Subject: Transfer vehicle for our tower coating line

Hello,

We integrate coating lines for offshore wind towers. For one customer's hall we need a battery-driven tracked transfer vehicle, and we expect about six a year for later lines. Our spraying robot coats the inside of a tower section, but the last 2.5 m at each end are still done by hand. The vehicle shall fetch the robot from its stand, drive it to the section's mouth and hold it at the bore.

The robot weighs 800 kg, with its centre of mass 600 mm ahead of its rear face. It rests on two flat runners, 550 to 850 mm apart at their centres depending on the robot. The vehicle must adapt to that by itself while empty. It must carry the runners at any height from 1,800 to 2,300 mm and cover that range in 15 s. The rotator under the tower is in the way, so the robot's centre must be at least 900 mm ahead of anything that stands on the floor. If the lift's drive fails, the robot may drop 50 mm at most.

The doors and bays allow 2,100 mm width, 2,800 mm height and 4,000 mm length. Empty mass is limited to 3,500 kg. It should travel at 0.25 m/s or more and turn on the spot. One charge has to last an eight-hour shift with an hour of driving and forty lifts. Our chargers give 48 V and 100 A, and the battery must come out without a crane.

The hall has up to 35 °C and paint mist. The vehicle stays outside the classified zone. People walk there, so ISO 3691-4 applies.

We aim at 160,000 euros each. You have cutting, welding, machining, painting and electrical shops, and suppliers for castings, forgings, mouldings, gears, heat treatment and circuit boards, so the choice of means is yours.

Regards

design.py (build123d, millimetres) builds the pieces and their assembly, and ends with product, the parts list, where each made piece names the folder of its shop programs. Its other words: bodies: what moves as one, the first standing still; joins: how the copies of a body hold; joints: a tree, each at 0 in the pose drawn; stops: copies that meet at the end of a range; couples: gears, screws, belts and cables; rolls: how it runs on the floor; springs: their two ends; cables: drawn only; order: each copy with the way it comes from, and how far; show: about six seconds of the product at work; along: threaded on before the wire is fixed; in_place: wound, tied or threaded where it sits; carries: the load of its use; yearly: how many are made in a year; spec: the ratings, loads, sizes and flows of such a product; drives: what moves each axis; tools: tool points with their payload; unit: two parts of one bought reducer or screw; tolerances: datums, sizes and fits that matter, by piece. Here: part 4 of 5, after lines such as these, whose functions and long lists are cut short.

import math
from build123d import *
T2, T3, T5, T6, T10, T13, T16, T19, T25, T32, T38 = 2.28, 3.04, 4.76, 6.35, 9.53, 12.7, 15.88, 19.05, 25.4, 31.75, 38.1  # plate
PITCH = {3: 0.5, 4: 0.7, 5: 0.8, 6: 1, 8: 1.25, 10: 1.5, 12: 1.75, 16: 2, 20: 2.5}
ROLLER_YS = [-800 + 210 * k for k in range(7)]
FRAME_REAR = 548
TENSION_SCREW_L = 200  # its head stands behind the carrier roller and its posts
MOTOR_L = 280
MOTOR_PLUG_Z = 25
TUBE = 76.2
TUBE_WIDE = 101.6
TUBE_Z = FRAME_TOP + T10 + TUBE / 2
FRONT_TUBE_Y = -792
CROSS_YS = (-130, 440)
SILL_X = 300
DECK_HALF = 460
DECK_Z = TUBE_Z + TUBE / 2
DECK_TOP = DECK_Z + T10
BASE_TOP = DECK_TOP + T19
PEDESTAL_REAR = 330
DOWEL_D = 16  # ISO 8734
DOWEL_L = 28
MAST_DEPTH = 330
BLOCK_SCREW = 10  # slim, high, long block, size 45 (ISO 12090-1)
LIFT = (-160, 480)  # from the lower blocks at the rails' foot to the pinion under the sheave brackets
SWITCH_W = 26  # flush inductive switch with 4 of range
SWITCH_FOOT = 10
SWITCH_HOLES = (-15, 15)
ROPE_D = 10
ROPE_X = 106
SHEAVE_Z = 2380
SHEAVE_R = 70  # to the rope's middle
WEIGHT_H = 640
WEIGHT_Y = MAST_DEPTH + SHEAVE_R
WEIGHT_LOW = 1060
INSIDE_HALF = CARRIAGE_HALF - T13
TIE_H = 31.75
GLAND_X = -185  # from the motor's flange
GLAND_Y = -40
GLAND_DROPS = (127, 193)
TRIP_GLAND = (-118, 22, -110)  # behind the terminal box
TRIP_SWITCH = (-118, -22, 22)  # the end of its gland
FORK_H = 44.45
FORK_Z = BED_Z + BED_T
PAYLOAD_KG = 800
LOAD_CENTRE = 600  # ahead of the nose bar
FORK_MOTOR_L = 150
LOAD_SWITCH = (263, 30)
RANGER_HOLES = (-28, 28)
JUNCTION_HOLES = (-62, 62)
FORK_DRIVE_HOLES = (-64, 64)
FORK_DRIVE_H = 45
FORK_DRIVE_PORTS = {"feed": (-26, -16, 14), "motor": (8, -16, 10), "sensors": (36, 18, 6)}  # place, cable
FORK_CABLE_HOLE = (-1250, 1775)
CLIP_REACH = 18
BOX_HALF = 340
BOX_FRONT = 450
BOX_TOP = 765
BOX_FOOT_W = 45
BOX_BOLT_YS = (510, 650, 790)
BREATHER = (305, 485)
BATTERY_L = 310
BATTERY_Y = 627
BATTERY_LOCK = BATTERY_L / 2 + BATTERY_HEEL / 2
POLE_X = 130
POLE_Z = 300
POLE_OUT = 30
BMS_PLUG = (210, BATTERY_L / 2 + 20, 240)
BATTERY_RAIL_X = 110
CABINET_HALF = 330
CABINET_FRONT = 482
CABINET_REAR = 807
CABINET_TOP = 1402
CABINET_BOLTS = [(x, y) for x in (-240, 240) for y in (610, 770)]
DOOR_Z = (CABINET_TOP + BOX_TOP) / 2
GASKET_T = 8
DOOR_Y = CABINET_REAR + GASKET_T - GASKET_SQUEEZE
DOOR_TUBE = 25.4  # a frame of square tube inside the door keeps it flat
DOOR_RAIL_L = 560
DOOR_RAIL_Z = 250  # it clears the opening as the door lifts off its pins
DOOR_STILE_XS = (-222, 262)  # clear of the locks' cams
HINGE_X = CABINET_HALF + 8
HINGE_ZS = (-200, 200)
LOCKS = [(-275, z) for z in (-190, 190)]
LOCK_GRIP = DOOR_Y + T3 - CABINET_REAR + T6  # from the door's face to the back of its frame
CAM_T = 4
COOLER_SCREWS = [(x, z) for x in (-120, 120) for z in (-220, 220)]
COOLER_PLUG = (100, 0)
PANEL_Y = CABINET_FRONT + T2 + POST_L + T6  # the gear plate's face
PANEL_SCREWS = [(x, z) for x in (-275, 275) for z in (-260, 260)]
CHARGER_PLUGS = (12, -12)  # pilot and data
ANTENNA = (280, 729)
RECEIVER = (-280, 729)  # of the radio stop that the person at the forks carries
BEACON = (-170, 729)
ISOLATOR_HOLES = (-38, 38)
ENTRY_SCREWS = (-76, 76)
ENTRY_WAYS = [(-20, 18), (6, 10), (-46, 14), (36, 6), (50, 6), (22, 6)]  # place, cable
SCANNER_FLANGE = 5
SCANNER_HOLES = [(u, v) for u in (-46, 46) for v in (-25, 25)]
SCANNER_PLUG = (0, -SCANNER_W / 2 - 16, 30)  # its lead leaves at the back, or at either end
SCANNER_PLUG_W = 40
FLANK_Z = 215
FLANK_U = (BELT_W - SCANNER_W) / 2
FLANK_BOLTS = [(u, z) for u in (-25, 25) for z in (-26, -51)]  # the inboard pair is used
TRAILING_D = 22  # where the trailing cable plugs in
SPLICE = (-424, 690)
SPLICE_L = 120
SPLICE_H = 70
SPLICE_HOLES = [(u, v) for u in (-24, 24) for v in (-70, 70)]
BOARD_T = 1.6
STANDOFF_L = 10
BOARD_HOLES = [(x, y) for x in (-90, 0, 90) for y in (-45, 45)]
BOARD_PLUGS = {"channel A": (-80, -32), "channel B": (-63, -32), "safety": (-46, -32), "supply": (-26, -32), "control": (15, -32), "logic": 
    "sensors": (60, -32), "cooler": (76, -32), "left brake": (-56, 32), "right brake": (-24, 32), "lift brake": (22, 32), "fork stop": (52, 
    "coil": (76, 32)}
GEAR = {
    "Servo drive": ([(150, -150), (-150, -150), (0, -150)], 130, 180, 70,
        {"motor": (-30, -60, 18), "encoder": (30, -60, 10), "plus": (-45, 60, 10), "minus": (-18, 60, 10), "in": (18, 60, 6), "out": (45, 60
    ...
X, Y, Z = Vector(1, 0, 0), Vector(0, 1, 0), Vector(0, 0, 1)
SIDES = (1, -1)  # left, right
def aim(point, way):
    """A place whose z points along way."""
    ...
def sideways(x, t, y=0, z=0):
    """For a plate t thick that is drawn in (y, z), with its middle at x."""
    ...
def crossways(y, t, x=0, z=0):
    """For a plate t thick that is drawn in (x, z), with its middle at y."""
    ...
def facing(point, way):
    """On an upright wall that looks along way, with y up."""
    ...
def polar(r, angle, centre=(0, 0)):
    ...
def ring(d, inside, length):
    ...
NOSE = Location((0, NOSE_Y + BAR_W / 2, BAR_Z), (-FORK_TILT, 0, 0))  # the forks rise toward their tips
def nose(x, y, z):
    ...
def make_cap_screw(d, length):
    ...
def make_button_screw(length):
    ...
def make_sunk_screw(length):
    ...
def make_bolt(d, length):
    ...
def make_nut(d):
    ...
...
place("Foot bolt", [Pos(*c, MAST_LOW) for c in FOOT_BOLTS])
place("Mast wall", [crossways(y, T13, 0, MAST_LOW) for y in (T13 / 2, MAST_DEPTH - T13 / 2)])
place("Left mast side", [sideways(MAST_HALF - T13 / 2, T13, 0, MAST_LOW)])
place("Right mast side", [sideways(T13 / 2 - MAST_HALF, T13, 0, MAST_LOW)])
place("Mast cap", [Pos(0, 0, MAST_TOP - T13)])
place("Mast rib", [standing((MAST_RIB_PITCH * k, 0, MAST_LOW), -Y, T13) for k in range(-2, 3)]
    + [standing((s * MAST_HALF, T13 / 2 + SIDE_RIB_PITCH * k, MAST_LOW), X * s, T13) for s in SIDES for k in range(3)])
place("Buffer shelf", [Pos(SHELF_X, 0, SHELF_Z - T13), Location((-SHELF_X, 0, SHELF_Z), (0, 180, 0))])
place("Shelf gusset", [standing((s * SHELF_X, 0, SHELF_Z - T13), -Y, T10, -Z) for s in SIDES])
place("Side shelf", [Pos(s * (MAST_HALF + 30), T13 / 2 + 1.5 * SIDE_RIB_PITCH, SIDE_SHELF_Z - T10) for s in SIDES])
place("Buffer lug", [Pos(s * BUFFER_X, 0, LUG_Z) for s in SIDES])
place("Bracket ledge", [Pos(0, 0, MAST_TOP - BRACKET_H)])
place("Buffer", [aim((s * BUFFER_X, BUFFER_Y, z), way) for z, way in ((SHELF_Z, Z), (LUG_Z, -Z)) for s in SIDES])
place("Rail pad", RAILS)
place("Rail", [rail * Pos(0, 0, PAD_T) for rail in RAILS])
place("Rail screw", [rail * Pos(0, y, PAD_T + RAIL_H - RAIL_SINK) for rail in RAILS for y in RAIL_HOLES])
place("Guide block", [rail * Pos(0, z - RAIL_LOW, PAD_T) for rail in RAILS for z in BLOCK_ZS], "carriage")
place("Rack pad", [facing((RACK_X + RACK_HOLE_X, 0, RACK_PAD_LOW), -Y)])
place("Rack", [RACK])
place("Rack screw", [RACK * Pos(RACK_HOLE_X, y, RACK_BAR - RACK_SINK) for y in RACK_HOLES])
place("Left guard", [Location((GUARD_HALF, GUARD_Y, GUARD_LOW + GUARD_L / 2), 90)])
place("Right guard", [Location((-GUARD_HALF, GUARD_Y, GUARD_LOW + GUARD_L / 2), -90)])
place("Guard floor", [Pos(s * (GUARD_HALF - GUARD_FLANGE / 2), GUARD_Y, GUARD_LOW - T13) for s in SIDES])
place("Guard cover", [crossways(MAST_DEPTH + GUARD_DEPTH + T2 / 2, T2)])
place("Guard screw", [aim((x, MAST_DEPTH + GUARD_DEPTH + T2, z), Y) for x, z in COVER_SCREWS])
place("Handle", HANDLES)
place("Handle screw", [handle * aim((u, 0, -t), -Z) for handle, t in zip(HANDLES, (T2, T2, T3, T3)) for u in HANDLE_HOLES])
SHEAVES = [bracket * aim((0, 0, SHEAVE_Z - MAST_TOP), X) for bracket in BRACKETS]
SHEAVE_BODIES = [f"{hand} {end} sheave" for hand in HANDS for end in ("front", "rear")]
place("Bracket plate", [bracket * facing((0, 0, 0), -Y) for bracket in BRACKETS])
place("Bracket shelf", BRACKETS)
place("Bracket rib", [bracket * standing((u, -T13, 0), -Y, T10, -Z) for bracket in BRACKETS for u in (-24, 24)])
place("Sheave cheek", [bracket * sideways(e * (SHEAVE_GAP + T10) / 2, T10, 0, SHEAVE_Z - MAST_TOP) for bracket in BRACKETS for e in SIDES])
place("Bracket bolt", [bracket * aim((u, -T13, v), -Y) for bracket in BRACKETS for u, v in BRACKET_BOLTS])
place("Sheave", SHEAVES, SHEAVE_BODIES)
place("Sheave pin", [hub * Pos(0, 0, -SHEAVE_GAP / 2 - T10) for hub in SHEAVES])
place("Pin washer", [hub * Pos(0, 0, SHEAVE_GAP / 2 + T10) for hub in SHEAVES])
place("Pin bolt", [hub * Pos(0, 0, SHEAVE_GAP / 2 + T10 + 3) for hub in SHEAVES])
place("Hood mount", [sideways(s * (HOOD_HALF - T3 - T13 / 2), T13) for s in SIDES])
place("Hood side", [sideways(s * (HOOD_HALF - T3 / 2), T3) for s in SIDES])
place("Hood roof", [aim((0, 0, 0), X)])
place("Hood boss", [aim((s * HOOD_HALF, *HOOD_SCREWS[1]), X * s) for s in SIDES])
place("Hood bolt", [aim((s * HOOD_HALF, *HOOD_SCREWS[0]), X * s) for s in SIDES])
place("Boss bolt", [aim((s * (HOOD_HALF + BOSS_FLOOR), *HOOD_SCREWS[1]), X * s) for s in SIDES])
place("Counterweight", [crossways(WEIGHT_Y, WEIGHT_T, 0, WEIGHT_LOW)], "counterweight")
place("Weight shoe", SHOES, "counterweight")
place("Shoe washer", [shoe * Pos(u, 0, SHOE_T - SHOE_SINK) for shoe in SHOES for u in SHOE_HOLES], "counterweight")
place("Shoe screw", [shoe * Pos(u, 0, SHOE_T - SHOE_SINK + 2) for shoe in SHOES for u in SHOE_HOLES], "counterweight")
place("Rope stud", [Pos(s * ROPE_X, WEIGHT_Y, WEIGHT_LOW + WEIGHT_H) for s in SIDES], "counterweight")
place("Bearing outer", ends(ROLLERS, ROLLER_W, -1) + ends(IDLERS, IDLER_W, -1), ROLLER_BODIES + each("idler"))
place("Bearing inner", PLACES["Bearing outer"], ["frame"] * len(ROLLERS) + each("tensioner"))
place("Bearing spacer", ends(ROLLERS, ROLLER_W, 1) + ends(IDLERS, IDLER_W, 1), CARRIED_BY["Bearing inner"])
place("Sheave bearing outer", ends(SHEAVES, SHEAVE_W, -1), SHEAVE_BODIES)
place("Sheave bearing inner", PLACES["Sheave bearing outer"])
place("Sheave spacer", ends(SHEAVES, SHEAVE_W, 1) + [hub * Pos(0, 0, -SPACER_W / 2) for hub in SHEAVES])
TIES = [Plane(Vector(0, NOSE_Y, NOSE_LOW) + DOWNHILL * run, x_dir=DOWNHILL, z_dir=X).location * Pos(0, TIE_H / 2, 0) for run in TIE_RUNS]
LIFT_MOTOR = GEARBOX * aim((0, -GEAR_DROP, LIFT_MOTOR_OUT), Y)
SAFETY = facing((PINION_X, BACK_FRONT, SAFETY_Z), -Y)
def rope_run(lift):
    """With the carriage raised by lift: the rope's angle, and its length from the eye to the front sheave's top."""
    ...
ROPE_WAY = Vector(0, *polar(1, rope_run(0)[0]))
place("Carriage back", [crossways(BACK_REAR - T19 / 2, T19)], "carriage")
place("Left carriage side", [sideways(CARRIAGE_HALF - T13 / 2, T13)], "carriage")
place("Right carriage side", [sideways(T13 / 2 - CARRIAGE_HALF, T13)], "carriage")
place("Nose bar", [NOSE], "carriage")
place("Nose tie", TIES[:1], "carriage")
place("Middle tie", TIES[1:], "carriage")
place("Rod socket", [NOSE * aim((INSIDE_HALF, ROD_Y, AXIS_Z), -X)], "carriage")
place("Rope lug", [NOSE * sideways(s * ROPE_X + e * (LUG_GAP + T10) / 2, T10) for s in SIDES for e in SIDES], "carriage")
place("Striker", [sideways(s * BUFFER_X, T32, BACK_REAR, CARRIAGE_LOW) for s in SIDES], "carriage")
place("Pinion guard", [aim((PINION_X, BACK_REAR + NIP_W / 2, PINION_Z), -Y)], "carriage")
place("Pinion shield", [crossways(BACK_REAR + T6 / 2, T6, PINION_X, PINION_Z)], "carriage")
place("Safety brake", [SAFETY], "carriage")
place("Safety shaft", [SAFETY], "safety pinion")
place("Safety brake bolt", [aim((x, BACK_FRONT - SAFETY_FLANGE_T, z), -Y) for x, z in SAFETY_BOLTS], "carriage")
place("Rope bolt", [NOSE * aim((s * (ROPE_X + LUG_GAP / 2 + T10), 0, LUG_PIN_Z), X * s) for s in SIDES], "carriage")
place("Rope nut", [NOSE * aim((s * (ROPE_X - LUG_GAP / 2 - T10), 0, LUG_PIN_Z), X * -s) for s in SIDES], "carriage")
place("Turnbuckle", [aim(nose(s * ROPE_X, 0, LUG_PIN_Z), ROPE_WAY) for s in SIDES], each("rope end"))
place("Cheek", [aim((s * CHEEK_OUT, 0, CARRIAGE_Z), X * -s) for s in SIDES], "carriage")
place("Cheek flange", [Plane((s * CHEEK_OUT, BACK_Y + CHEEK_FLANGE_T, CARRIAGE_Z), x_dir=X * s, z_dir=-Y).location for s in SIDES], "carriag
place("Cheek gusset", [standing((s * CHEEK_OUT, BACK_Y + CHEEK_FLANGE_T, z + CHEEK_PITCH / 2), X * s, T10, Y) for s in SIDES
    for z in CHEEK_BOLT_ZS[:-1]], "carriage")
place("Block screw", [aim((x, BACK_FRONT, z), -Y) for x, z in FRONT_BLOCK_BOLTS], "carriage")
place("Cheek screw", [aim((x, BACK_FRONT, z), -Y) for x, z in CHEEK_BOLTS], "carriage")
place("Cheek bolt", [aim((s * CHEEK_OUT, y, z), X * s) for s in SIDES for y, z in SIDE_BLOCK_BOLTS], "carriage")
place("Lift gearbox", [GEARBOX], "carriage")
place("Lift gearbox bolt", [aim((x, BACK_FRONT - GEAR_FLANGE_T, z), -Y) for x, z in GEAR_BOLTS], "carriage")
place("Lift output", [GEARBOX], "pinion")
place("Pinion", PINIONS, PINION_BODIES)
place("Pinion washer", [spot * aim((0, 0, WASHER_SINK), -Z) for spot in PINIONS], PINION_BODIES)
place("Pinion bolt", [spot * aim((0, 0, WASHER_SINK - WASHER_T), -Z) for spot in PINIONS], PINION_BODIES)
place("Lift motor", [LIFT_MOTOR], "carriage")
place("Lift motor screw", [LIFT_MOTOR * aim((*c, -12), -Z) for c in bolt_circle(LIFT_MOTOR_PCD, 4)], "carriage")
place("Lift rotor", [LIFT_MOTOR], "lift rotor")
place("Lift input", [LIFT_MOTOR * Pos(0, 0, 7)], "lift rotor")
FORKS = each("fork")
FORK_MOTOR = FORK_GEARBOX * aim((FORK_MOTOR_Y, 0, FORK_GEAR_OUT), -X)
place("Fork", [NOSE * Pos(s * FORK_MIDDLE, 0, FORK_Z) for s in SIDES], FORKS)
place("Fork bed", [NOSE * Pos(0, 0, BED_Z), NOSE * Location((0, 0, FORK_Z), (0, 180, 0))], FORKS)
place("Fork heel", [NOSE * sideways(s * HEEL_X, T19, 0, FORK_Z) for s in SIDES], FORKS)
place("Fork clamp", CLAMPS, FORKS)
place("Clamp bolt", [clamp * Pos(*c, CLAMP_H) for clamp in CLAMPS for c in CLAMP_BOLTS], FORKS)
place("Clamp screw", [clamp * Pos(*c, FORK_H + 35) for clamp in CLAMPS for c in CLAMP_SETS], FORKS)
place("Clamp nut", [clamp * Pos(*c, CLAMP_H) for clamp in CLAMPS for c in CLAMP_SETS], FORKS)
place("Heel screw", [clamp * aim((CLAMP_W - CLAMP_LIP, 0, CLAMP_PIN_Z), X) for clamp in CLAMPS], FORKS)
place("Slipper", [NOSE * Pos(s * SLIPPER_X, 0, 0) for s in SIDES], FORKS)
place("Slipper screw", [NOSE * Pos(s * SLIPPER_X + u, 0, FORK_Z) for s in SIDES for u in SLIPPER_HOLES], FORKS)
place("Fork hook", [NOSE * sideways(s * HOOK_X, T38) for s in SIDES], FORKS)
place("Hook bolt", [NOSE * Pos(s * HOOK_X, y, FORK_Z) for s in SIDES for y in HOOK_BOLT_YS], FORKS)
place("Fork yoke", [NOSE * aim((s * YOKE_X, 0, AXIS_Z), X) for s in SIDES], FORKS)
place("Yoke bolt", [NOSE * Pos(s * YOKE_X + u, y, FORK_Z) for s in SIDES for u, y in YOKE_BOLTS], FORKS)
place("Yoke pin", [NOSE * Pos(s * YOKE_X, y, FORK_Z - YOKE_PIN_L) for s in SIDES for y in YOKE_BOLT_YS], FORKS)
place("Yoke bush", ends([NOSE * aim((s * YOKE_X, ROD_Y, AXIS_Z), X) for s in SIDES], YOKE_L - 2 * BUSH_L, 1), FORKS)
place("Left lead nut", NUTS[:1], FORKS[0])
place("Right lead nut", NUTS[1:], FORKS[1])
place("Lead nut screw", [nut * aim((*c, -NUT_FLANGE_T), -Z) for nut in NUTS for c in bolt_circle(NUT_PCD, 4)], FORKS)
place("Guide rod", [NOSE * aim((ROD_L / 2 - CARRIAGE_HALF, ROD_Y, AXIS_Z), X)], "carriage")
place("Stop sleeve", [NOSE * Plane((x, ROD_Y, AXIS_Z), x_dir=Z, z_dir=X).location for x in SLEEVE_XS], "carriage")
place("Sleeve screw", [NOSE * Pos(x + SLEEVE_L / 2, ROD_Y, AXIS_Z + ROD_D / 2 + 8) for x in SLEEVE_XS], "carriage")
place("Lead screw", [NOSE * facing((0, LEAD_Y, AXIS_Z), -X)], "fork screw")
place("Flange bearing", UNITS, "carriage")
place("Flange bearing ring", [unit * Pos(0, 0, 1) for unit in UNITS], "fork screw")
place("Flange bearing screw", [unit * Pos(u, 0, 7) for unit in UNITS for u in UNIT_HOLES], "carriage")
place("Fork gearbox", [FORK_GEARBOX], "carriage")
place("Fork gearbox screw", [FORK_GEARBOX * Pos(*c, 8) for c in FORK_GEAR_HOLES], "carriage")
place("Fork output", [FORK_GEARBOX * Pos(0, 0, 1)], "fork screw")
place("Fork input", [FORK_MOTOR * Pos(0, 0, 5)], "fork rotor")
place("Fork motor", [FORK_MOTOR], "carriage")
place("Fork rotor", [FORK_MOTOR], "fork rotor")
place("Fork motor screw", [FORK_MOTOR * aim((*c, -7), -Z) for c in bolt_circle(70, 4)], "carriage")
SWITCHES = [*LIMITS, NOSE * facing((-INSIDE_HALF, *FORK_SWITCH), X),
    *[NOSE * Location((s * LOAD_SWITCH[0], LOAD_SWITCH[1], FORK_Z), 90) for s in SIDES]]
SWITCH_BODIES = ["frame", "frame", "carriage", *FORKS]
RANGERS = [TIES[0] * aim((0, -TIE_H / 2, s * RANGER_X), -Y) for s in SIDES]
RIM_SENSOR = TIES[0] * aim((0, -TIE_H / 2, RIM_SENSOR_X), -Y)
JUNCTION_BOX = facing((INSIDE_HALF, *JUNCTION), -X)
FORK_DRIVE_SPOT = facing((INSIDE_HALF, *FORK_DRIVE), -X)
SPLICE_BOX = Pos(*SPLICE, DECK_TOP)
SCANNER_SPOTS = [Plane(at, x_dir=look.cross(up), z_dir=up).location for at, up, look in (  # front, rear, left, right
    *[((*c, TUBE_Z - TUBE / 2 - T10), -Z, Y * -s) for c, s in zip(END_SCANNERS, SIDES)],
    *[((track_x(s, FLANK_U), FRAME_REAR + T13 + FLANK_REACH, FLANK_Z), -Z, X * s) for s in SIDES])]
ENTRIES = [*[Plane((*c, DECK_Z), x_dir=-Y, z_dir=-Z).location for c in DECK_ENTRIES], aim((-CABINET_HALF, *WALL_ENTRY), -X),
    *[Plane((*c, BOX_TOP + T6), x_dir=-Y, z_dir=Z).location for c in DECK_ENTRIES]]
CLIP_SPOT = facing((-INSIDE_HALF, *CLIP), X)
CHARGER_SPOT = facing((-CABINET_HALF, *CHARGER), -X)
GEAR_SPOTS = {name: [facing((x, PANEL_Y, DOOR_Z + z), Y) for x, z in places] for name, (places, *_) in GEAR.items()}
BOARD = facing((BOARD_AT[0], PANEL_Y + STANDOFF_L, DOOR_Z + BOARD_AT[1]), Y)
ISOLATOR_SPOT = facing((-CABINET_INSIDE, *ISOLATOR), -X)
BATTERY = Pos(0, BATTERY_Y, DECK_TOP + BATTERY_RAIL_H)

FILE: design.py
HINGES = [Pos(HINGE_X, DOOR_Y + T3, DOOR_Z + z) for z in HINGE_ZS]
LOCK_SPOTS, LOCK_BODIES = [facing((x, DOOR_Y + T3, DOOR_Z + z), Y) for x, z in LOCKS], ["lower lock", "upper lock"]
COOLER = facing((0, DOOR_Y + T3, DOOR_Z), Y)
BUTTON_SPOTS = [aim((s * CABINET_HALF, *c), X * s) for s, c in BUTTONS]
place("Proximity switch", SWITCHES[:3], SWITCH_BODIES[:3])
place("Load switch", SWITCHES[3:], FORKS)
place("Switch screw", [switch * Pos(0, v, SWITCH_FOOT) for switch in SWITCHES for v in SWITCH_HOLES], SWITCH_BODIES)
place("Rangefinder", RANGERS, "carriage")
place("Rangefinder screw", [ranger * Pos(0, v, 5) for ranger in RANGERS for v in RANGER_HOLES], "carriage")
place("Rim sensor", [RIM_SENSOR], "carriage")
place("Junction box", [JUNCTION_BOX], "carriage")
place("Fork drive", [FORK_DRIVE_SPOT], "carriage")
place("Junction screw", [spot * Pos(u, 0, 6) for spot, spread in ((JUNCTION_BOX, JUNCTION_HOLES), (FORK_DRIVE_SPOT, FORK_DRIVE_HOLES))
    for u in spread], "carriage")
place("Grommet", [aim((-INSIDE_HALF, *FORK_CABLE_HOLE), X)], "carriage")
place("Cable clip", [CLIP_SPOT], "carriage")
place("Clip screw", [CLIP_SPOT * Pos(0, 0, 2)], "carriage")
place("Scanner arm", [spot * Pos(0, 0, -T10) for spot in SCANNER_SPOTS[:2]])
place("Scanner shelf", [aim((track_x(s, FLANK_U), FRAME_REAR + T13, FLANK_Z), X) for s in SIDES])
place("Shelf bolt", [aim((track_x(s, FLANK_U + u), FRAME_REAR + T13 + T5, FLANK_Z + z), Y) for s in SIDES for u, z in FLANK_BOLTS[:2]])
place("Safety scanner", SCANNER_SPOTS)
place("Scanner screw", [spot * Pos(*c, SCANNER_FLANGE) for spot in SCANNER_SPOTS for c in SCANNER_HOLES])
place("Cable entry", ENTRIES)
place("Entry screw", [entry * Pos(u, 0, 8) for entry in ENTRIES for u in ENTRY_SCREWS])
place("Entry nut", [ENTRIES[2] * aim((u, 0, -T2), -Z) for u in ENTRY_SCREWS])
place("Splice box", [SPLICE_BOX])
place("Splice screw", [SPLICE_BOX * Pos(*c, 8) for c in SPLICE_HOLES])
place("Battery rail", [Pos(s * BATTERY_RAIL_X, BATTERY_Y, DECK_TOP) for s in SIDES])
place("Battery rail screw", [Pos(*c, DECK_TOP + 4) for c in BATTERY_RAIL_SCREWS])
place("Battery", [BATTERY])
place("Battery bolt", [BATTERY * Pos(s * BATTERY_RAIL_X, BATTERY_LOCK, 8) for s in SIDES])
place("Box side", [sideways(s * (BOX_HALF - T3 / 2), T3) for s in SIDES])
place("Box front", [crossways(BOX_FRONT + T3 / 2, T3)])
place("Breather", [facing((BREATHER[0], BOX_FRONT, BREATHER[1]), -Y)])
place("Breather nut", [PLACES["Breather"][0] * aim((0, 0, -T3), -Z)])
place("Box top", [Pos(0, 0, BOX_TOP - T6)])
place("Box foot", [Pos(s * (BOX_HALF + BOX_FOOT_W / 2), 0, DECK_TOP) for s in SIDES])
place("Box tab", [crossways(y - T3 - T6 / 2, T6, x, z) for x, y, z in BOX_SCREWS])
place("Box bolt", [Pos(s * (BOX_HALF + BOX_FOOT_W / 2), y, DECK_TOP + T6) for s in SIDES for y in BOX_BOLT_YS])
place("Box cover", [aim((0, 0, 0), X)])
place("Box screw", [aim(c, Y) for c in BOX_SCREWS])
place("Cabinet shell", [Pos(0, 0, DOOR_Z)])
place("Cabinet floor", [Pos(0, 0, BOX_TOP)])
place("Cabinet roof", [Pos(0, 0, CABINET_TOP - T2)])
place("Cabinet bolt", [Pos(*c, BOX_TOP + T6) for c in CABINET_BOLTS])
place("Door frame", [crossways(CABINET_REAR - T6 / 2, T6, 0, DOOR_Z)])
place("Door gasket", [crossways(CABINET_REAR + GASKET_T / 2, GASKET_T, 0, DOOR_Z)])
place("Hinge pin", HINGES)
place("Hinge socket", HINGES, "door")
place("Cabinet door", [crossways(DOOR_Y + T3 / 2, T3, 0, DOOR_Z)], "door")
place("Door rail", [aim((0, DOOR_Y - DOOR_TUBE / 2, DOOR_Z + s * DOOR_RAIL_Z), X) for s in SIDES], "door")
place("Tube plug", ends(PLACES["Door rail"], DOOR_RAIL_L, 1), "door")
place("Door stile", [Pos(x, DOOR_Y - DOOR_TUBE / 2, DOOR_Z) for x in DOOR_STILE_XS], "door")
place("Door lock", LOCK_SPOTS, "door")
place("Lock nut", [lock * aim((0, 0, -T3), -Z) for lock in LOCK_SPOTS], "door")
place("Lock spindle", LOCK_SPOTS, LOCK_BODIES)
place("Lock cam", [lock * Pos(0, 0, -LOCK_GRIP - CAM_T) for lock in LOCK_SPOTS], LOCK_BODIES)
place("Cam screw", [lock * aim((0, 0, -LOCK_GRIP - CAM_T), -Z) for lock in LOCK_SPOTS], LOCK_BODIES)
place("Heat exchanger", [COOLER], "door")
place("Door screw", [COOLER * aim((*c, -T3), -Z) for c in COOLER_SCREWS], "door")
place("Panel post", [aim((x, CABINET_FRONT + T2, DOOR_Z + z), Y) for x, z in PANEL_SCREWS])
place("Gear plate", [crossways(PANEL_Y - T6 / 2, T6, 0, DOOR_Z)])
place("Panel screw", [aim((x, PANEL_Y, DOOR_Z + z), Y) for x, z in PANEL_SCREWS])
for name, spots in GEAR_SPOTS.items():
    place(name, spots)
place("Gear screw", [aim((x, PANEL_Y + 4, DOOR_Z + z), Y) for x, z in GEAR_TAPS])
place("Interface board", [BOARD])
place("Standoff", [BOARD * Pos(*c, -STANDOFF_L) for c in BOARD_HOLES])
place("Board screw", [BOARD * Pos(*c, BOARD_T) for c in BOARD_HOLES])
place("Stop button", BUTTON_SPOTS[:2])
place("Reset button", BUTTON_SPOTS[2:])
place("Button nut", [button * aim((0, 0, -T2), -Z) for button in BUTTON_SPOTS])
place("Charging socket", [CHARGER_SPOT])
place("Socket nut", [CHARGER_SPOT * aim((0, 0, -T2), -Z)])
place("Antenna", [Pos(*ANTENNA, CABINET_TOP)])
place("Stop receiver", [Pos(*RECEIVER, CABINET_TOP)])
place("Beacon", [Pos(*BEACON, CABINET_TOP)])
place("Antenna nut", [aim((*c, CABINET_TOP - T2), -Z) for c in ROOF_STUDS])
place("Isolator", [ISOLATOR_SPOT])
place("Isolator screw", [ISOLATOR_SPOT * Pos(u, 0, T2) for u in ISOLATOR_HOLES])

# ---------------------------------------------------------------- names, seams and steps
S235, S355, C45, BRONZE = "mild steel S235", "structural steel S355", "steel C45", "phosphor bronze"
BLACK, SLATE, RED, GREY, BLUE, BLACKENED = "#232428 paint", "#3d4049 paint", "#d8321e paint", "#868c8e paint", "#8097a8 paint", "blackened steel"
WHEEL_BEARING = "deep groove ball bearing 6306-2RS C3, 30 x 72 x 19"
WHEEL_GEARBOX = "planetary wheel gearbox 200:1, 1800 N m rated, 3000 N m peak, with taper bearings and face seal"
TRAVEL_MOTOR = "servo motor 48 V 3 kW 3000 rpm 9.5 N m with spring brake and safe absolute encoder"
LIFT_GEARBOX = "helical-bevel gearbox 180:1, 1550 N m rated, 2600 N m in an emergency stop, splined output"
LIFT_SERVO = "flameproof servo motor 48 V 1.5 kW 1500 rpm 9.5 N m with 10 N m spring brake and multi-turn encoder"
SAFETY_BRAKE = "overspeed safety brake for a 1500 kg rack lift, trips at 16 rpm, slips at 1400 N m, with splined shaft and two-channel trip switch"
FORK_GEAR = "right-angle planetary gearbox 25:1, 30 N m, hollow output"
FORK_SERVO = "servo motor 48 V 400 W 3000 rpm 1.27 N m with absolute encoder"
FORK_SCREW = "lead screw Tr30 x 6, right and left hand, with two bronze flange nuts"
FLANGE_UNIT = "sealed flange bearing unit KFL003, 17 bore"
DOOR_LOCK = "quarter-turn cabinet lock IP65, 8 square key"


def made(folder, material, finish, threads=()):
    return {"folder": folder, "material": material, "finish": finish, **({"threads": threads} if threads else {})}


def unit(name, finish, material, grams, threads=()):
    return {"bought": name, "finish": finish, "material": material, "grams": grams, **({"threads": threads} if threads else {})}


def tapped(d, points, way, depth, male=False, pitch=None):
    return [{"male": male, "d": d, "pitch": pitch or PITCH[d], "from": list(p), "to": list(Vector(p) + way * depth)} for p in points]


def every(name):
    return [f"{name}-{k + 1}" for k in range(len(PLACES[name]))]


def share(name, k, parts=2):
    """The copies of a piece that belong to the k-th of so many like assemblies."""
    count = len(PLACES[name]) // parts
    return every(name)[k * count : (k + 1) * count]


def listed(copies):
    return copies if isinstance(copies, list) else every(copies) if copies in PLACES else [copies]


def seams(copies, *hosts, how="weld"):
    """Joins the copies to each host; several hosts of one kind share them out in order."""
    copies = listed(copies)
    return [[copy, host[k * len(host) // len(copies)], how] for host in map(listed, hosts) for k, copy in enumerate(copies)]


def put(copies, way=None, travel=300):
    return {"put": listed(copies), **({"from": list(way), "travel": travel} if way else {})}


def round_corner(copies, *moves):
    """Comes in round a corner; the moves are given from its place outward."""
    return {"put": listed(copies), "path": [list(move) for move in moves]}


def group(name, *steps):
    return {"group": name, "steps": [step for part in steps for step in (part if isinstance(part, list) else [part])]}


def spot_of(copy):
    name, _, number = copy.rpartition("-")
    return PLACES[name][int(number) - 1]


def axis_of(spot):
    return (spot * Pos(0, 0, 1)).position - spot.position


def fit(copies, travel=60, sense=1):
    """Each copy comes along its own z; those that come the same way share a step."""
    ways = {}
    for copy in listed(copies):
        ways.setdefault(tuple(round(v * sense, 5) for v in axis_of(spot_of(copy))), []).append(copy)
    return [put(together, way, travel) for way, together in ways.items()]


def bearings(wheel, bearing="Bearing", spacer="Bearing spacer"):
    """Presses the two bearings into that wheel and lays their spacers on."""
    numbers = (2 * wheel + 1, 2 * wheel + 2)
    return [step for n in numbers for step in fit([f"{bearing} outer-{n}", f"{bearing} inner-{n}"], 40, -1)] + fit([f"{spacer}-{n}"
        for n in numbers], 25)


def track_steps(k):
    out, n, count = X * SIDES[k], k + 1, len(ROLLER_SPOTS)
    one = lambda *names: [f"{name}-{n}" for name in names]
    rollers = []
    for r in range(k * count, n * count):
        rollers += [group(ROLLER_BODIES[r], put(f"Roller-{r + 1}"), put(f"Roller axle-{r + 1}", X, 200), bearings(r)),
            put(f"@{ROLLER_BODIES[r]}", Z if r % count >= len(ROLLER_YS) else -Z, 150)]
    idler, tensioner = (f"{HANDS[k]} {thing}" for thing in ("idler", "tensioner"))
    return group(
        f"{HANDS[k]} track",
        put(one("Track top")), put(one("Inner track plate"), -out), put(one("Outer track plate"), out), put(one("Abutment"), -Z),
        put(one("Track end"), Y), put(one("Spring guard"), Z),
        put(every("Track gusset")[2 * k : 2 * n], Z), put(share("Carrier post", k), Z), put(one("Drive plate"), -out),
        put(one("Tension screw"), Y, 130), put(one("Tension nut"), -Y, 130),
        rollers, fit(share("Axle washer", k), 20), fit(share("Axle bolt", k)),
        group(tensioner, put(one("Tension bar")), put(share("Tension arm", k), Z), put(one("Spring peg"), Y, 40), put(one("Track spring"), Y),
            put(one("Spring cup"), Y), put(one("Cage screw"), -Y),
            group(idler, put(one("Idler")), put(one("Idler axle"), X, 200), bearings(len(ROLLERS) + k)), put(f"@{idler}", Z)),
        put(f"@{tensioner}", -Y, 500), fit(share("Slider", k), 30), fit(share("Idler bolt", k) + share("Slider bolt", k)),
        put(one("Wheel gearbox", "Wheel hub", "Wheel input"), out), fit(share("Wheel gearbox screw", k)),
        put(one("Travel motor", "Travel rotor"), -out, 100), fit(share("Travel motor screw", k), 30), put(one("Sprocket"), out, 150),
        fit(share("Sprocket bolt", k)), put(one("Scanner shelf"), out), fit(share("Shelf bolt", k), 30),
    )


def bracket_steps(k):
    n = k + 1
    out, pin = axis_of(PLACES["Bracket plate"][k]), axis_of(SHEAVES[k])
    return [group(
        f"bracket {n}", put(f"Bracket plate-{n}"), put(f"Bracket shelf-{n}", Z), put(share("Bracket rib", k, 4), out),
        put(share("Sheave cheek", k, 4), Z),
        group(SHEAVE_BODIES[k], put(f"Sheave-{n}"), put(f"Sheave spacer-{2 * len(SHEAVES) + n}", pin, 40),
            bearings(k, "Sheave bearing", "Sheave spacer")),
        put(f"@{SHEAVE_BODIES[k]}", Z, 150),
        put(f"Sheave pin-{n}", -pin, 80), put(f"Pin washer-{n}", pin, 20), put(f"Pin bolt-{n}", pin, 40),
    ), put(f"@bracket {n}", Z)]


def fork_steps(k):
    n = k + 1
    return [group(
        FORKS[k], put(f"Fork bed-{n}"), put(f"Fork heel-{n}", UP), put(f"Slipper-{n}", -UP, 30), fit(share("Slipper screw", k)),
        put(f"Fork-{n}", UP), put(share("Fork clamp", k), UP), fit(share("Clamp bolt", k), 100), fit(share("Heel screw", k), 70),
        fit(share("Clamp nut", k), 20), fit(share("Clamp screw", k)), put(f"Load switch-{n}", UP, 60), fit(share("Switch screw", k + 3, 5), 30),
    ), put(f"@{FORKS[k]}", UP), *fit(share("Yoke pin", k), 40), *fit(share("Yoke bolt", k), 35),
        round_corner(f"Fork hook-{n}", UP.cross(X) * 90, UP * -300), *fit(share("Hook bolt", k), 35)]


def hinge(name, on, spot, moves=None, **more):
    return {"name": name, "type": "hinge", "on": on, "moves": moves or name, "at": list(spot.position), "axis": list(axis_of(spot)), **more}


def slide(name, on, moves, at, axis, span, **more):
    return {"name": name, "type": "slide", "on": on, "moves": moves, "at": list(at), "axis": list(axis), "range": list(span), **more}


def lifted(lift):
    """The lift at that height, with the swing of the rope ends and the turn of the sheaves."""
    swing, paid_out = (now - drawn for now, drawn in zip(rope_run(lift), rope_run(0)))
    return {"lift": lift, **dict.fromkeys(each("rope end"), swing), **dict.fromkeys(SHEAVE_BODIES, math.degrees(paid_out / SHEAVE_R))}


UP = axis_of(NOSE)
WEIGHT_RATIO = round((rope_run(LIFT[1])[1] - rope_run(LIFT[0])[1]) / (LIFT[1] - LIFT[0]), 3)  # mean over the stroke
PAYLOAD = 9.81 * PAYLOAD_KG
LOAD_POINTS = {fork: list(nose(s * FORK_MIDDLE, -LOAD_CENTRE, FORK_Z + FORK_H)) for s, fork in zip(SIDES, every("Fork"))}
RIBS = every("Mast rib")
MAST_SIDES, CARRIAGE_SIDES, GUARDS = ([f"{hand} {name}-1" for hand in ("Left", "Right")] for name in ("mast side", "carriage side", "guard"))

# ---------------------------------------------------------------- ropes and cables
BEND, PLUG_H = 4, 14  # bend radius in diameters; height of a socket
POWER, PLUS, SIGNAL = "black rubber", "red plastic", "grey plastic"


def cable(d, finish, *runs, r=0):
    """Each run is a body and the corners on it. Where the cable hangs free, its corners are rounded by r, or as far as their legs allow."""
    corners = [(body, Vector(point)) for body, *points in runs for point in points]
    legs = [b - a for (_, a), (_, b) in zip(corners, corners[1:])]
    room = [leg.length * (0.95 if k in (0, len(legs) - 1) else 0.49) for k, leg in enumerate(legs)]
    through = [(*corners[0], legs[0])]
    for k, (body, corner) in enumerate(corners[1:-1]):
        into, out = legs[k].normalized(), legs[k + 1].normalized()
        half = math.radians(into.get_angle(out)) / 2
        reach = min((r if r and corner.Y < PEDESTAL_REAR else BEND * d) * math.tan(half), room[k], room[k + 1])
        if half > 0.05:
            through += [(body, corner - into * reach, into), (body, corner + (out - into).normalized() * reach * math.tan(half / 2), into + out),
                (body, corner + out * reach, out)]
        else:
            through.append((body, corner, into + out))
    through.append((*corners[-1], legs[-1]))
    return {"d": d, "finish": finish, "through": [[body, list(point), list(way.normalized())] for body, point, way in through]}


def point_on(spot, *at):
    return (spot * Pos(*at)).position


def socket(name, which, k=0):
    if name == "Board":
        return point_on(BOARD, *BOARD_PLUGS[which], BOARD_T + 10)
    x, z, _ = GEAR[name][4][which]
    return point_on(GEAR_SPOTS[name][k], -x, z, GEAR[name][3] + PLUG_H)


def lead(plug, lane):
    """Out of a socket on the gear plate, to the depth at which its cable runs."""
    start = socket(*plug)
    return [start, (start.X, lane, start.Z)]


def link(d, finish, lane, start, end):
    return cable(d, finish, ("frame", *lead(start, lane), *lead(end, lane)[::-1]))


def grommet(entry, way, out):
    """A point on the axis of that way through a cable entry, so far outside the wall."""
    return point_on(ENTRIES[entry], ENTRY_WAYS[way][0], 0, out)


def rope(k):
    x, angle = SIDES[k] * ROPE_X, rope_run(0)[0]
    eye = PLACES["Turnbuckle"][k].position
    wrap = [("frame", (x, *polar(SHEAVE_R, a + 90, (y, SHEAVE_Z))), (0, *polar(1, a)))
        for y, a in ((0, angle), (0, 0), (MAST_DEPTH, 0), (MAST_DEPTH, -45), (MAST_DEPTH, -90))]
    through = [("carriage", eye, ROPE_WAY), (each("rope end")[k], eye + ROPE_WAY * TURNBUCKLE_L, ROPE_WAY), *wrap,
        ("counterweight", (x, WEIGHT_Y, WEIGHT_LOW + WEIGHT_H + 100), -Z)]
    return {"d": ROPE_D, "finish": "blackened steel", "through": [[body, list(point), list(way)] for body, point, way in through]}


def through_floor(k, way):
    """Down through one of the entries in the cabinet's floor, beside the battery, to just above the deck's entry."""
    return grommet(3 + k, way, -35), grommet(k, way, -60)

def travel_lead(k, way, which):
    """From a drive to its motor's plug; the encoder's lead passes under the motor's."""
    plug = point_on(TRAVEL_MOTORS[k], (1, -1)[way] * MOTOR_PLUG_Z, 0, -MOTOR_L - 20)
    under = grommet(k, way, DECK_Z - plug.Z + 60 * way)
    turn = [(under.X - SIDES[k] * 25, plug.Y, under.Z), (under.X + SIDES[k] * 20, plug.Y, plug.Z)] if way else [(under.X, plug.Y, plug.Z)]
    start, down = lead(("Servo drive", which, k), grommet(k, way, 0).Y), through_floor(k, way)
    return cable(ENTRY_WAYS[way][1], POWER, ("frame", *start, (down[0].X, down[0].Y, start[0].Z - 50 * way), *down, under, *turn, plug))


def battery_lead(k):
    """From a plug at the battery's rear, round its side and up through the cabinet's floor."""
    plug, above = point_on(BATTERY, SIDES[k] * POLE_X, BATTERY_L / 2 + POLE_OUT, POLE_Z), grommet(3 + k, 2, 70)
    return plug, plug + Y * 60, (above.X, plug.Y + 60, plug.Z), (above.X, above.Y, plug.Z), above


def bms_lead(lane):
    """From the battery's data plug, round the other leads at its side and up through the cabinet's floor."""
    plug, below, above = point_on(BATTERY, *BMS_PLUG), grommet(3, 5, -35), grommet(3, 5, 300)
    x, y = below.X + 24, plug.Y + 40
    return cable(6, SIGNAL, ("frame", plug, (plug.X, y, plug.Z), (x, y, plug.Z), (x, below.Y, plug.Z), below, above,
        *lead(("Controller", "battery"), lane)[::-1]))


def charger_lead(k, plug, lane):
    start, behind = (point_on(CHARGER_SPOT, CHARGER_PLUGS[k], 0, -out) for out in (52, 77))
    return cable(4, SIGNAL, ("frame", start, behind, *lead(plug, lane)[::-1]))


def scanner_lead(n, which, lane):
    """Down beside the battery, and along under the frame's tubes, to which it is tied."""
    k, way = ((1, 4), (0, 3), (0, 4), (1, 3))[n]
    s, low = SIDES[k], DECK_Z - TUBE - 5 - 8 * (4 - way)
    under, (_, back, high) = grommet(k, way, DECK_Z - low), SCANNER_PLUG
    if n < 2:
        plug, behind = (point_on(SCANNER_SPOTS[n], 0, back - out, high) for out in (0, 40))
        across = [(behind.X, under.Y, low - T10)] if n else [(under.X, FRONT_TUBE_Y, low), (behind.X, FRONT_TUBE_Y, low - T10)]
        run = [*across, (behind.X, behind.Y + (50, -50)[n], low - T10)]
    else:  # out along the rear cross tube, and over the track's end
        plug, behind = (point_on(SCANNER_SPOTS[n], -s * (SCANNER_PLUG_W / 2 + out), back + 8, high) for out in (0, 28))
        y = CROSS_YS[1] + TUBE_WIDE / 2 + 4
        run = [(under.X, y, low), (s * (SILL_X + 100), y, low), (s * DECK_HALF, y, TUBE_Z), (plug.X, y, TUBE_Z), (plug.X, behind.Y, TUBE_Z)]
    start, above = lead(("Safety relay", which), lane), grommet(3 + k, way, 110 + 30 * (4 - way))
    return cable(6, POWER, ("frame", *start, (above.X, above.Y, above.Z + 120), above, *through_floor(k, way), under, *run, behind, plug))


def to_wall(plug, way, out):
    """From a socket through the entry in the cabinet's right wall, to a corner so far outside."""
    inside = grommet(2, way, -30 - 3 * ENTRY_WAYS[way][1])
    start = lead(plug, inside.Y)
    drop = [(inside.X + 40, inside.Y, inside.Z)] if start[0].Z > inside.Z + 300 else []
    return [*start, *drop, inside, grommet(2, way, out)]


def splice_lead(way, plug):
    end = point_on(SPLICE_BOX, *SPLICE_GLANDS[way]) + Z * 18
    return cable(ENTRY_WAYS[way][1], POWER, ("frame", *to_wall(plug, way, -CABINET_HALF - end.X), end))


def limit_lead(k, which):
    """Down the battery box, forward on the base plate, and in an arc up to the mast's right side."""
    route, plug = to_wall(("Controller", which), 3 + k, 36 + 8 * k), point_on(LIMITS[k], SWITCH_W / 2, 0, SWITCH_FOOT / 2)
    x, y = route[-1].X + 6, 60 + 8 * k
    last = [(plug.X, y, 935), (plug.X, y, plug.Z)] if k else [(plug.X, y + 40, plug.Z)]
    return cable(6, SIGNAL, ("frame", *route, (x, route[-1].Y, BASE_TOP + 4), (x, y - 40, BASE_TOP + 4), (-420, y - 40, 830), (-320, y - 10, 915),
        *last, plug), r=60)


def port(k, out=0):
    return point_on(JUNCTION_BOX, *JUNCTION_PORTS[k], 42 + out)


def drive_port(which, out=0):
    return point_on(FORK_DRIVE_SPOT, *FORK_DRIVE_PORTS[which][:2], FORK_DRIVE_H + PLUG_H + out)


def on_tie(d, u, *xs):
    """A lead is tied along the top of the nose tie, in lane u."""
    return [point_on(TIES[0], u, (TIE_H + d + 1) / 2, x) for x in xs]


def along_tie(k, u, x):
    """From a port of the junction box onto the nose tie, and along it as far as x."""
    return port(k), port(k, 40), *on_tie(5, u, 150, x)


def load_lead(k, *start):
    """It hangs in a loop that follows the fork's travel."""
    s, plug, z = SIDES[k], point_on(SWITCHES[3 + k], SWITCH_W / 2, 0, SWITCH_FOOT / 2), FORK_Z + SWITCH_FOOT / 2
    return cable(5, POWER, ("carriage", *start), (FORKS[k], nose(s * 215, 150, -70), nose(s * LOAD_SWITCH[0], 145, z), plug))


def ranger_lead(k, *start):
    barrel = RANGERS[k] * BARREL
    return cable(5, POWER, ("carriage", *start, point_on(barrel, 115, 0, -55), point_on(barrel, 115, 0, 0), point_on(barrel, 40, 0, 0)))


def button_lead(n, which, lane):
    plug, behind = (point_on(BUTTON_SPOTS[n], 0, 0, -out) for out in (48, 110))
    return cable(GEAR["Safety relay"][4][which][2], SIGNAL, ("frame", *lead(("Safety relay", which), lane), behind, plug))


def roof_lead(at, plug, lane):
    start, stud = lead(plug, lane), Vector(*at, CABINET_TOP - 16)
    return cable(5, POWER, ("frame", *start, stud - Z * 40, stud))


CHARGER_STUDS = [point_on(CHARGER_SPOT, 0, v, -52) for v in (10, -10)]  # plus, minus
IN_CLIP = point_on(CLIP_SPOT, 0, CLIP_REACH, 10.5)
STUDS = [point_on(ISOLATOR_SPOT, u, 0, -59) for u in (-22, 22)]
SPLICE_PLUG, GLANDS = point_on(SPLICE_BOX, 0, -SPLICE_L / 2 - 40, SPLICE_H / 2), [point_on(LIFT_MOTOR, GLAND_X, GLAND_Y, -drop)
    for drop in GLAND_DROPS]
FORK_PLUG, FORK_SWITCH_PLUG = point_on(FORK_MOTOR, 0, 0, -FORK_MOTOR_L - 15), point_on(SWITCHES[2], SWITCH_W / 2, 0, SWITCH_FOOT / 2)
TRIP_ENDS = point_on(SAFETY, *TRIP_SWITCH), point_on(LIFT_MOTOR, *TRIP_GLAND)
COOLER_SOCKET = Vector(COOLER_PLUG[0], DOOR_Y + T3 - 16, DOOR_Z + COOLER_PLUG[1])

# Supply rails
#   48 V, 250 A: battery, isolator, main fuse, contactor, bus block; 70 mm2. The drives' branches are 35 mm2, the fork drive's 6 mm2.
#   48 V charging, 100 A: the socket on the cabinet's right wall, through a fused tap ahead of the contactor; 35 mm2.
#   48 V standby, 10 A: a second fused tap, ahead of the contactor, to the converter.
#   24 V, 10 A: converter to the interface board, which fuses it for the controller, the safety relay with its scanners, the carriage and the cooler.
#   24 V safe, channels A (4 A) and B (0.1 A): the safety relay's two outputs, each in a lead and a plug of its own. Each feeds one safe-torque-off
#     input of all four drives. A feeds the contactor's coil and the brakes, and B switches their return, so either channel alone stops everything.
#     The relay tests both for shorts and watches the contactor's mirror contact.
# Stops
#   Latched: the stop buttons, the radio stop, the safety brake's switch, and power-up. The reset button or the radio's reset key clears the latch,
#     whatever the scanners see; the channels close once the fields are free as well.
#   Not latched: the scanners. The channels close again 2 s after the fields are free, and the sounder warns (ISO 3691-4).
#   Fields: the relay picks the set from both tracks' safe speeds: standing, ahead, astern, turning left or right, and docking. Standing and docking,
#     which holds up to 0.1 m/s, leave the load's footprint out of the front field and keep the strips beside it and ahead of the belts.
#   Charging: the plug opens both pilot contacts, and the channels stay open until it is out and the relay is reset.
# Loads and inputs
#   Travel motors, 3 kW, 75 A rated: servo drives 1 and 2; an 18 mm power lead and a 10 mm encoder and brake lead each, through the deck.
#   Lift motor, 1.5 kW, 38 A rated: servo drive 3; the same two leads to the splice box, then the 22 mm trailing cable, which lies on the deck, hangs
#     from the motor's terminal box and lifts off the deck as the carriage rises.
#   Brakes, 24 V 0.9 A each: a MOSFET on the interface board, which the controller reads back, through the drive's brake socket into the encoder lead.
#   Safety brake's switch: a 5 mm lead to the lift motor's terminal box, cores of the trailing cable and the carriage feed, feed block, safety relay.
#   Carriage feed, 14 mm hybrid with 48 V, 24 V, channels A and B, two trip pairs and the field bus: feed block, splice box, cores of the trailing
#     cable, the lift motor's terminal box, and on to the fork drive in the carriage's nose.
#   Fork motor, 400 W, 10 A rated, with its encoder: one 10 mm lead from the fork drive.
#   Rangefinders, rim sensor, two load switches, fork end switch: junction box, which has only 24 V and the field bus, by 6 mm from the fork drive.
#   Two stop buttons, the radio stop's receiver, the charging socket's pilot and four scanners: two channels each of the safety relay. The scanners'
#     leads carry the choice of field too; a 5 mm lead from each travel drive gives the relay its speed.
#   Battery management, by a 6 mm lead, and the charger, by a 4 mm lead to the socket's data pins: the controller's CAN port, which ends the charge.
#   Lift limit switches, antenna, beacon with sounder: controller. Heat exchanger's fans, 24 V 1.5 A: interface board, in a loop at the door's hinges.
CABLES = [
    rope(0), rope(1),
    cable(14, PLUS, ("frame", *battery_lead(1), (-170, 740, 860), (-170, STUDS[0].Y, STUDS[0].Z), STUDS[0])),
    cable(14, PLUS, ("frame", STUDS[1], lead(("Main fuse", "in"), STUDS[1].Y)[1], socket("Main fuse", "in"))),
    link(14, PLUS, 650, ("Main fuse", "out"), ("Contactor", "in")), link(14, PLUS, 650, ("Contactor", "out"), ("Bus block", "plus")),
    cable(14, POWER, ("frame", *battery_lead(0), (190, 745, 900), (130, 745, 1098), *lead(("Bus block", "minus"), 650)[::-1])),
    cable(10, PLUS, ("frame", CHARGER_STUDS[0], CHARGER_STUDS[0] + X * 55, *lead(("Main fuse", "charge"), 595)[::-1])),
    cable(10, POWER, ("frame", CHARGER_STUDS[1], CHARGER_STUDS[1] + X * 140, *lead(("Bus block", "charge"), 685)[::-1])),
    link(10, PLUS, 630, ("Bus block", "plus 2"), ("Servo drive", "plus", 0)),
    link(10, POWER, 635, ("Bus block", "minus 2"), ("Servo drive", "minus", 0)),
    link(10, PLUS, 635, ("Bus block", "plus 0"), ("Servo drive", "plus", 1)),
    link(10, POWER, 630, ("Bus block", "minus 0"), ("Servo drive", "minus", 1)),
    link(10, PLUS, 670, ("Bus block", "plus 1"), ("Servo drive", "plus", 2)),
    link(10, POWER, 635, ("Bus block", "minus 1"), ("Servo drive", "minus", 2)),
    link(6, PLUS, 600, ("Bus block", "plus 3"), ("Feed block", "plus")), link(6, POWER, 600, ("Bus block", "minus 3"), ("Feed block", "minus")),
    link(4, PLUS, 600, ("Main fuse", "standby"), ("Converter", "plus")), link(4, POWER, 600, ("Bus block", "standby"), ("Converter", "minus")),
    link(7, POWER, 615, ("Converter", "out"), ("Board", "supply")), link(6, SIGNAL, 780, ("Board", "logic"), ("Controller", "supply")),
    link(6, SIGNAL, 645, ("Board", "safety"), ("Safety relay", "safety")), link(6, SIGNAL, 635, ("Board", "control"), ("Controller", "brakes")),
    link(6, SIGNAL, 665, ("Board", "channel A"), ("Safety relay", "channel A")),
    link(6, SIGNAL, 660, ("Board", "channel B"), ("Safety relay", "channel B")),
    link(6, SIGNAL, 600, ("Board", "sensors"), ("Feed block", "sensors")), link(6, SIGNAL, 630, ("Board", "fork stop"), ("Feed block", "stop")),
    link(5, SIGNAL, 630, ("Board", "coil"), ("Contactor", "coil")), link(5, SIGNAL, 640, ("Contactor", "mirror"), ("Safety relay", "mirror")),
    link(6, SIGNAL, 675, ("Board", "left brake"), ("Servo drive", "brake", 0)),
    link(6, SIGNAL, 680, ("Board", "right brake"), ("Servo drive", "brake", 1)),
    link(6, SIGNAL, 780, ("Board", "lift brake"), ("Servo drive", "brake", 2)),
    link(5, SIGNAL, 640, ("Controller", "safety"), ("Safety relay", "in")), link(6, SIGNAL, 660, ("Controller", "carriage"), ("Feed block", "bus")),
    link(6, SIGNAL, 655, ("Controller", "bus"), ("Servo drive", "in", 1)),
    link(6, SIGNAL, 625, ("Servo drive", "in", 0), ("Servo drive", "out", 2)),
    link(6, SIGNAL, 700, ("Servo drive", "in", 2), ("Servo drive", "out", 1)),
    link(5, SIGNAL, 720, ("Servo drive", "speed", 0), ("Safety relay", "left speed")),
    link(5, SIGNAL, 670, ("Servo drive", "speed", 1), ("Safety relay", "right speed")),
    link(5, SIGNAL, 630, ("Feed block", "trip"), ("Safety relay", "trip")),
    charger_lead(0, ("Safety relay", "pilot"), 630), charger_lead(1, ("Controller", "charger"), 705), bms_lead(750),
    button_lead(0, "left stop", 655), button_lead(1, "right stop", 685), button_lead(2, "reset", 650),
    roof_lead(ANTENNA, ("Controller", "radio"), 675), roof_lead(RECEIVER, ("Safety relay", "radio"), 630),
    roof_lead(BEACON, ("Controller", "beacon"), 660),
    cable(6, POWER, ("frame", *lead(("Board", "cooler"), 735), (285, 770, 1230), (285, 770, 1000)),
        ("door", (200, 770, 980), COOLER_SOCKET - Y * 35 - Z * 60, COOLER_SOCKET - Y * 35, COOLER_SOCKET)),
    scanner_lead(0, "front", 690), scanner_lead(1, "rear", 715), scanner_lead(2, "left", 740), scanner_lead(3, "right", 710),
    *[travel_lead(k, way, which) for k in range(2) for way, which in enumerate(("motor", "encoder"))],
    splice_lead(0, ("Servo drive", "motor", 2)), splice_lead(1, ("Servo drive", "encoder", 2)), splice_lead(2, ("Feed block", "feed")),
    limit_lead(0, "low"), limit_lead(1, "high"),
    cable(TRAILING_D, POWER, ("frame", SPLICE_PLUG, SPLICE_PLUG - Y * 60, (SPLICE[0], 380, DECK_TOP + 12), (-400, -100, DECK_TOP + 16),
        (-345, -300, 385)), ("carriage", (-270, -300, 1069), GLANDS[0] - X * 100, GLANDS[0]), r=100),
    cable(14, POWER, ("carriage", GLANDS[1], GLANDS[1] - X * 62, (-245, -345, 1080), (-282, -460, 1040), (-312, -590, 1115), (-328, -700, 1280),
        (-330, -770, 1470), IN_CLIP + Y * 140, IN_CLIP - Y * 110, *on_tie(14, 36, -280, 40), drive_port("feed", 120), drive_port("feed")), r=200),
    cable(5, POWER, ("carriage", TRIP_ENDS[0], (TRIP_ENDS[0].X, TRIP_ENDS[0].Y, TRIP_ENDS[1].Z), TRIP_ENDS[1])),
    cable(10, POWER, ("carriage", drive_port("motor"), drive_port("motor", 70), (40, -1300, 1700), *on_tie(10, 20, -40, -130),
        (-290, *FORK_CABLE_HOLE), (FORK_PLUG.X, *FORK_CABLE_HOLE), FORK_PLUG)),
    cable(6, POWER, ("carriage", drive_port("sensors"), drive_port("sensors", 40), port(0, 57), port(0))),
    load_lead(0, port(1), port(1, 75), (190, -1200, 1770), (170, -1190, 1690)), load_lead(1, *along_tie(3, -8, -60), (-130, -1300, 1760)),
    ranger_lead(0, port(4), port(4, 35)), ranger_lead(1, *along_tie(6, 8, -230)),
    cable(5, POWER, ("carriage", *along_tie(2, 0, -230), (-270, -1330, 1715), (-318, -1200, 1700), (-318, -700, 1700), FORK_SWITCH_PLUG + Y * 50,
        FORK_SWITCH_PLUG)),
    cable(5, POWER, ("carriage", *along_tie(5, 48, -90), *[point_on(RIM_SENSOR * KNUCKLE, x, 0, z) for x, z in ((85, -40), (85, 18), (18, 18))])),
]

if __name__ == "__main__":
    assembly = Compound(children=[
        *placed("Track belt", make_track_belt()),  # Track belt
        *placed("Outer track plate", make_outer_track_plate()),  # Outer track plate
        *placed("Inner track plate", make_inner_track_plate()),  # Inner track plate
        *placed("Track top", make_track_top()),  # Track top
        *placed("Track end", make_track_end()),  # Track end
        *placed("Abutment", make_abutment()),  # Abutment
        *placed("Spring guard", make_spring_guard()),  # Spring guard
        *placed("Track gusset", make_track_gusset()),  # Track gusset
        *placed("Carrier post", make_carrier_post()),  # Carrier post
        *placed("Drive plate", make_drive_plate()),  # Drive plate
        *placed("Roller", make_roller()),  # Roller
        *placed("Roller axle", make_roller_axle()),  # Roller axle
        *placed("Axle washer", ring(37, 13, 3)),  # Axle washer
        *placed("Axle bolt", make_bolt(12, 25)),  # Axle bolt
        *placed("Idler", make_idler()),  # Idler
        *placed("Idler axle", make_idler_axle()),  # Idler axle
        *placed("Tension arm", make_tension_arm()),  # Tension arm
        *placed("Tension bar", make_tension_bar()),  # Tension bar
        *placed("Slider", make_slider()),  # Slider
        *placed("Idler bolt", make_sunk_screw(30)),  # Idler bolt
        *placed("Slider bolt", make_sunk_screw(20)),  # Slider bolt
        *placed("Spring peg", make_spring_peg()),  # Spring peg
        *placed("Track spring", make_track_spring()),  # Track spring
        *placed("Spring cup", make_spring_cup()),  # Spring cup
        *placed("Cage screw", make_cage_screw()),  # Cage screw
        *placed("Tension screw", make_bolt(20, TENSION_SCREW_L)),  # Tension screw
        *placed("Tension nut", make_nut(20)),  # Tension nut
        *placed("Wheel gearbox", make_wheel_gearbox()),  # Wheel gearbox
        *placed("Wheel hub", make_wheel_hub()),  # Wheel hub
        *placed("Wheel input", make_wheel_input()),  # Wheel input
        *placed("Travel motor", make_travel_motor()),  # Travel motor
        *placed("Travel rotor", make_travel_rotor()),  # Travel rotor
        *placed("Sprocket", make_sprocket()),  # Sprocket
        *placed("Sprocket bolt", make_bolt(12, 40)),  # Sprocket bolt
        *placed("Wheel gearbox screw", make_cap_screw(12, 50)),  # Wheel gearbox screw
        *placed("Travel motor screw", make_cap_screw(8, 25)),  # Travel motor screw
        *placed("Cross tube", make_cross_tube()),  # Cross tube

        PLACES["Front tube"][0] * make_front_tube(),  # Front tube-1
        *placed("Front sill", make_front_sill()),  # Front sill
        *placed("Middle sill", make_middle_sill()),  # Middle sill
        *placed("Rear sill", make_rear_sill()),  # Rear sill
        *placed("Tube cap", make_tube_cap()),  # Tube cap
        *placed("Sill cap", make_sill_cap()),  # Sill cap
        *placed("Track pad", make_track_pad()),  # Track pad
        *placed("Tie plate", make_tie_plate()),  # Tie plate
        PLACES["Deck"][0] * make_deck(),  # Deck-1
        *placed("Pad bolt", make_bolt(20, 30)),  # Pad bolt
        *placed("Tie bolt", make_bolt(12, 35)),  # Tie bolt
        *placed("Tie nut", make_nut(12)),  # Tie nut
        PLACES["Base plate"][0] * make_base_plate(),  # Base plate-1
        *placed("Pedestal wall", make_pedestal_wall()),  # Pedestal wall
        *placed("Pedestal side", make_pedestal_side()),  # Pedestal side
        *placed("Pedestal rib", make_pedestal_rib()),  # Pedestal rib
        PLACES["Pedestal flange"][0] * make_pedestal_flange(),  # Pedestal flange-1
        *placed("Base bolt", make_bolt(20, 50)),  # Base bolt
        *placed("Dowel", dowel(DOWEL_D, DOWEL_L)),  # Dowel
        *placed("Base nut", make_nut(20)),  # Base nut
        PLACES["Mast foot"][0] * make_mast_foot(),  # Mast foot-1
        *placed("Foot bolt", make_bolt(16, 50)),  # Foot bolt
        *placed("Mast wall", make_mast_wall()),  # Mast wall
        PLACES["Left mast side"][0] * make_left_mast_side(),  # Left mast side-1
        PLACES["Right mast side"][0] * make_right_mast_side(),  # Right mast side-1
        PLACES["Mast cap"][0] * make_mast_cap(),  # Mast cap-1
        *placed("Mast rib", make_mast_rib()),  # Mast rib
        *placed("Buffer shelf", make_buffer_shelf()),  # Buffer shelf
        *placed("Shelf gusset", make_shelf_gusset()),  # Shelf gusset
        *placed("Side shelf", make_side_shelf()),  # Side shelf
        *placed("Buffer lug", make_buffer_lug()),  # Buffer lug
        *placed("Buffer", make_buffer()),  # Buffer
        *placed("Rail pad", make_rail_pad()),  # Rail pad
        *placed("Rail", make_rail()),  # Rail
        *placed("Rail screw", make_cap_screw(12, 35)),  # Rail screw
        *placed("Guide block", make_guide_block()),  # Guide block
        PLACES["Rack pad"][0] * make_rack_pad(),  # Rack pad-1
        PLACES["Bracket ledge"][0] * make_bracket_ledge(),  # Bracket ledge-1
        PLACES["Rack"][0] * make_rack(),  # Rack-1
        *placed("Rack screw", make_cap_screw(10, 50)),  # Rack screw
        PLACES["Left guard"][0] * make_left_guard(),  # Left guard-1
        PLACES["Right guard"][0] * make_right_guard(),  # Right guard-1
        *placed("Guard floor", make_guard_floor()),  # Guard floor
        PLACES["Guard cover"][0] * make_guard_cover(),  # Guard cover-1
        *placed("Guard screw", make_button_screw(8)),  # Guard screw
        *placed("Handle", make_handle()),  # Handle
        *placed("Handle screw", make_button_screw(12)),  # Handle screw
        *placed("Bracket plate", make_bracket_plate()),  # Bracket plate
        *placed("Bracket shelf", make_bracket_shelf()),  # Bracket shelf
        *placed("Bracket rib", make_bracket_rib()),  # Bracket rib
        *placed("Sheave cheek", make_sheave_cheek()),  # Sheave cheek
        *placed("Bracket bolt", make_bolt(10, 25)),  # Bracket bolt
        *placed("Sheave", make_sheave()),  # Sheave
        *placed("Sheave pin", make_sheave_pin()),  # Sheave pin
        *placed("Pin washer", ring(37, 13, 3)),  # Pin washer
        *placed("Pin bolt", make_bolt(12, 25)),  # Pin bolt
        *placed("Hood mount", make_hood_mount()),  # Hood mount
        *placed("Hood side", make_hood_side()),  # Hood side
        PLACES["Hood roof"][0] * make_hood_roof(),  # Hood roof-1
        *placed("Hood boss", make_hood_boss()),  # Hood boss
        *placed("Hood bolt", make_bolt(8, 16)),  # Hood bolt
        *placed("Boss bolt", make_bolt(8, 20)),  # Boss bolt
        PLACES["Counterweight"][0] * make_counterweight(),  # Counterweight-1
        *placed("Weight shoe", make_weight_shoe()),  # Weight shoe
        *placed("Shoe washer", ring(24, 8.4, 2)),  # Shoe washer
        *placed("Shoe screw", make_cap_screw(8, 25)),  # Shoe screw
        *placed("Rope stud", make_rope_stud()),  # Rope stud
        *placed("Bearing outer", make_outer_ring()),  # Bearing outer
        *placed("Bearing inner", make_inner_ring()),  # Bearing inner
        *placed("Bearing spacer", make_bearing_spacer()),  # Bearing spacer
        *placed("Sheave bearing outer", make_sheave_outer_ring()),  # Sheave bearing outer
        *placed("Sheave bearing inner", make_sheave_inner_ring()),  # Sheave bearing inner
        *placed("Sheave spacer", make_sheave_spacer()),  # Sheave spacer
        PLACES["Carriage back"][0] * make_carriage_back(),  # Carriage back-1
        PLACES["Left carriage side"][0] * make_left_carriage_side(),  # Left carriage side-1
        PLACES["Right carriage side"][0] * make_right_carriage_side(),  # Right carriage side-1
        PLACES["Nose bar"][0] * make_nose_bar(),  # Nose bar-1
        PLACES["Nose tie"][0] * make_nose_tie(),  # Nose tie-1
        PLACES["Middle tie"][0] * make_middle_tie(),  # Middle tie-1
        PLACES["Rod socket"][0] * make_rod_socket(),  # Rod socket-1
        *placed("Rope lug", make_rope_lug()),  # Rope lug
        *placed("Striker", make_striker()),  # Striker
        PLACES["Pinion guard"][0] * make_pinion_guard(),  # Pinion guard-1
        PLACES["Pinion shield"][0] * make_pinion_shield(),  # Pinion shield-1
        PLACES["Safety brake"][0] * make_safety_brake(),  # Safety brake-1
        PLACES["Safety shaft"][0] * make_safety_shaft(),  # Safety shaft-1
        *placed("Safety brake bolt", make_bolt(12, 30)),  # Safety brake bolt
        *placed("Rope bolt", make_bolt(12, 55)),  # Rope bolt
        *placed("Rope nut", make_lock_nut()),  # Rope nut
        *placed("Turnbuckle", make_turnbuckle()),  # Turnbuckle
        *placed("Cheek", make_cheek()),  # Cheek
        *placed("Cheek flange", make_cheek_flange()),  # Cheek flange
        *placed("Cheek gusset", make_cheek_gusset()),  # Cheek gusset
        *placed("Block screw", make_cap_screw(BLOCK_SCREW, 30)),  # Block screw
        *placed("Cheek screw", make_cap_screw(12, 35)),  # Cheek screw
        *placed("Cheek bolt", make_cap_screw(BLOCK_SCREW, 25)),  # Cheek bolt
        PLACES["Lift gearbox"][0] * make_lift_gearbox(),  # Lift gearbox-1
        *placed("Lift gearbox bolt", make_bolt(12, 35)),  # Lift gearbox bolt
        PLACES["Lift output"][0] * make_lift_output(),  # Lift output-1
        *placed("Pinion", make_pinion()),  # Pinion
        *placed("Pinion washer", make_pinion_washer()),  # Pinion washer
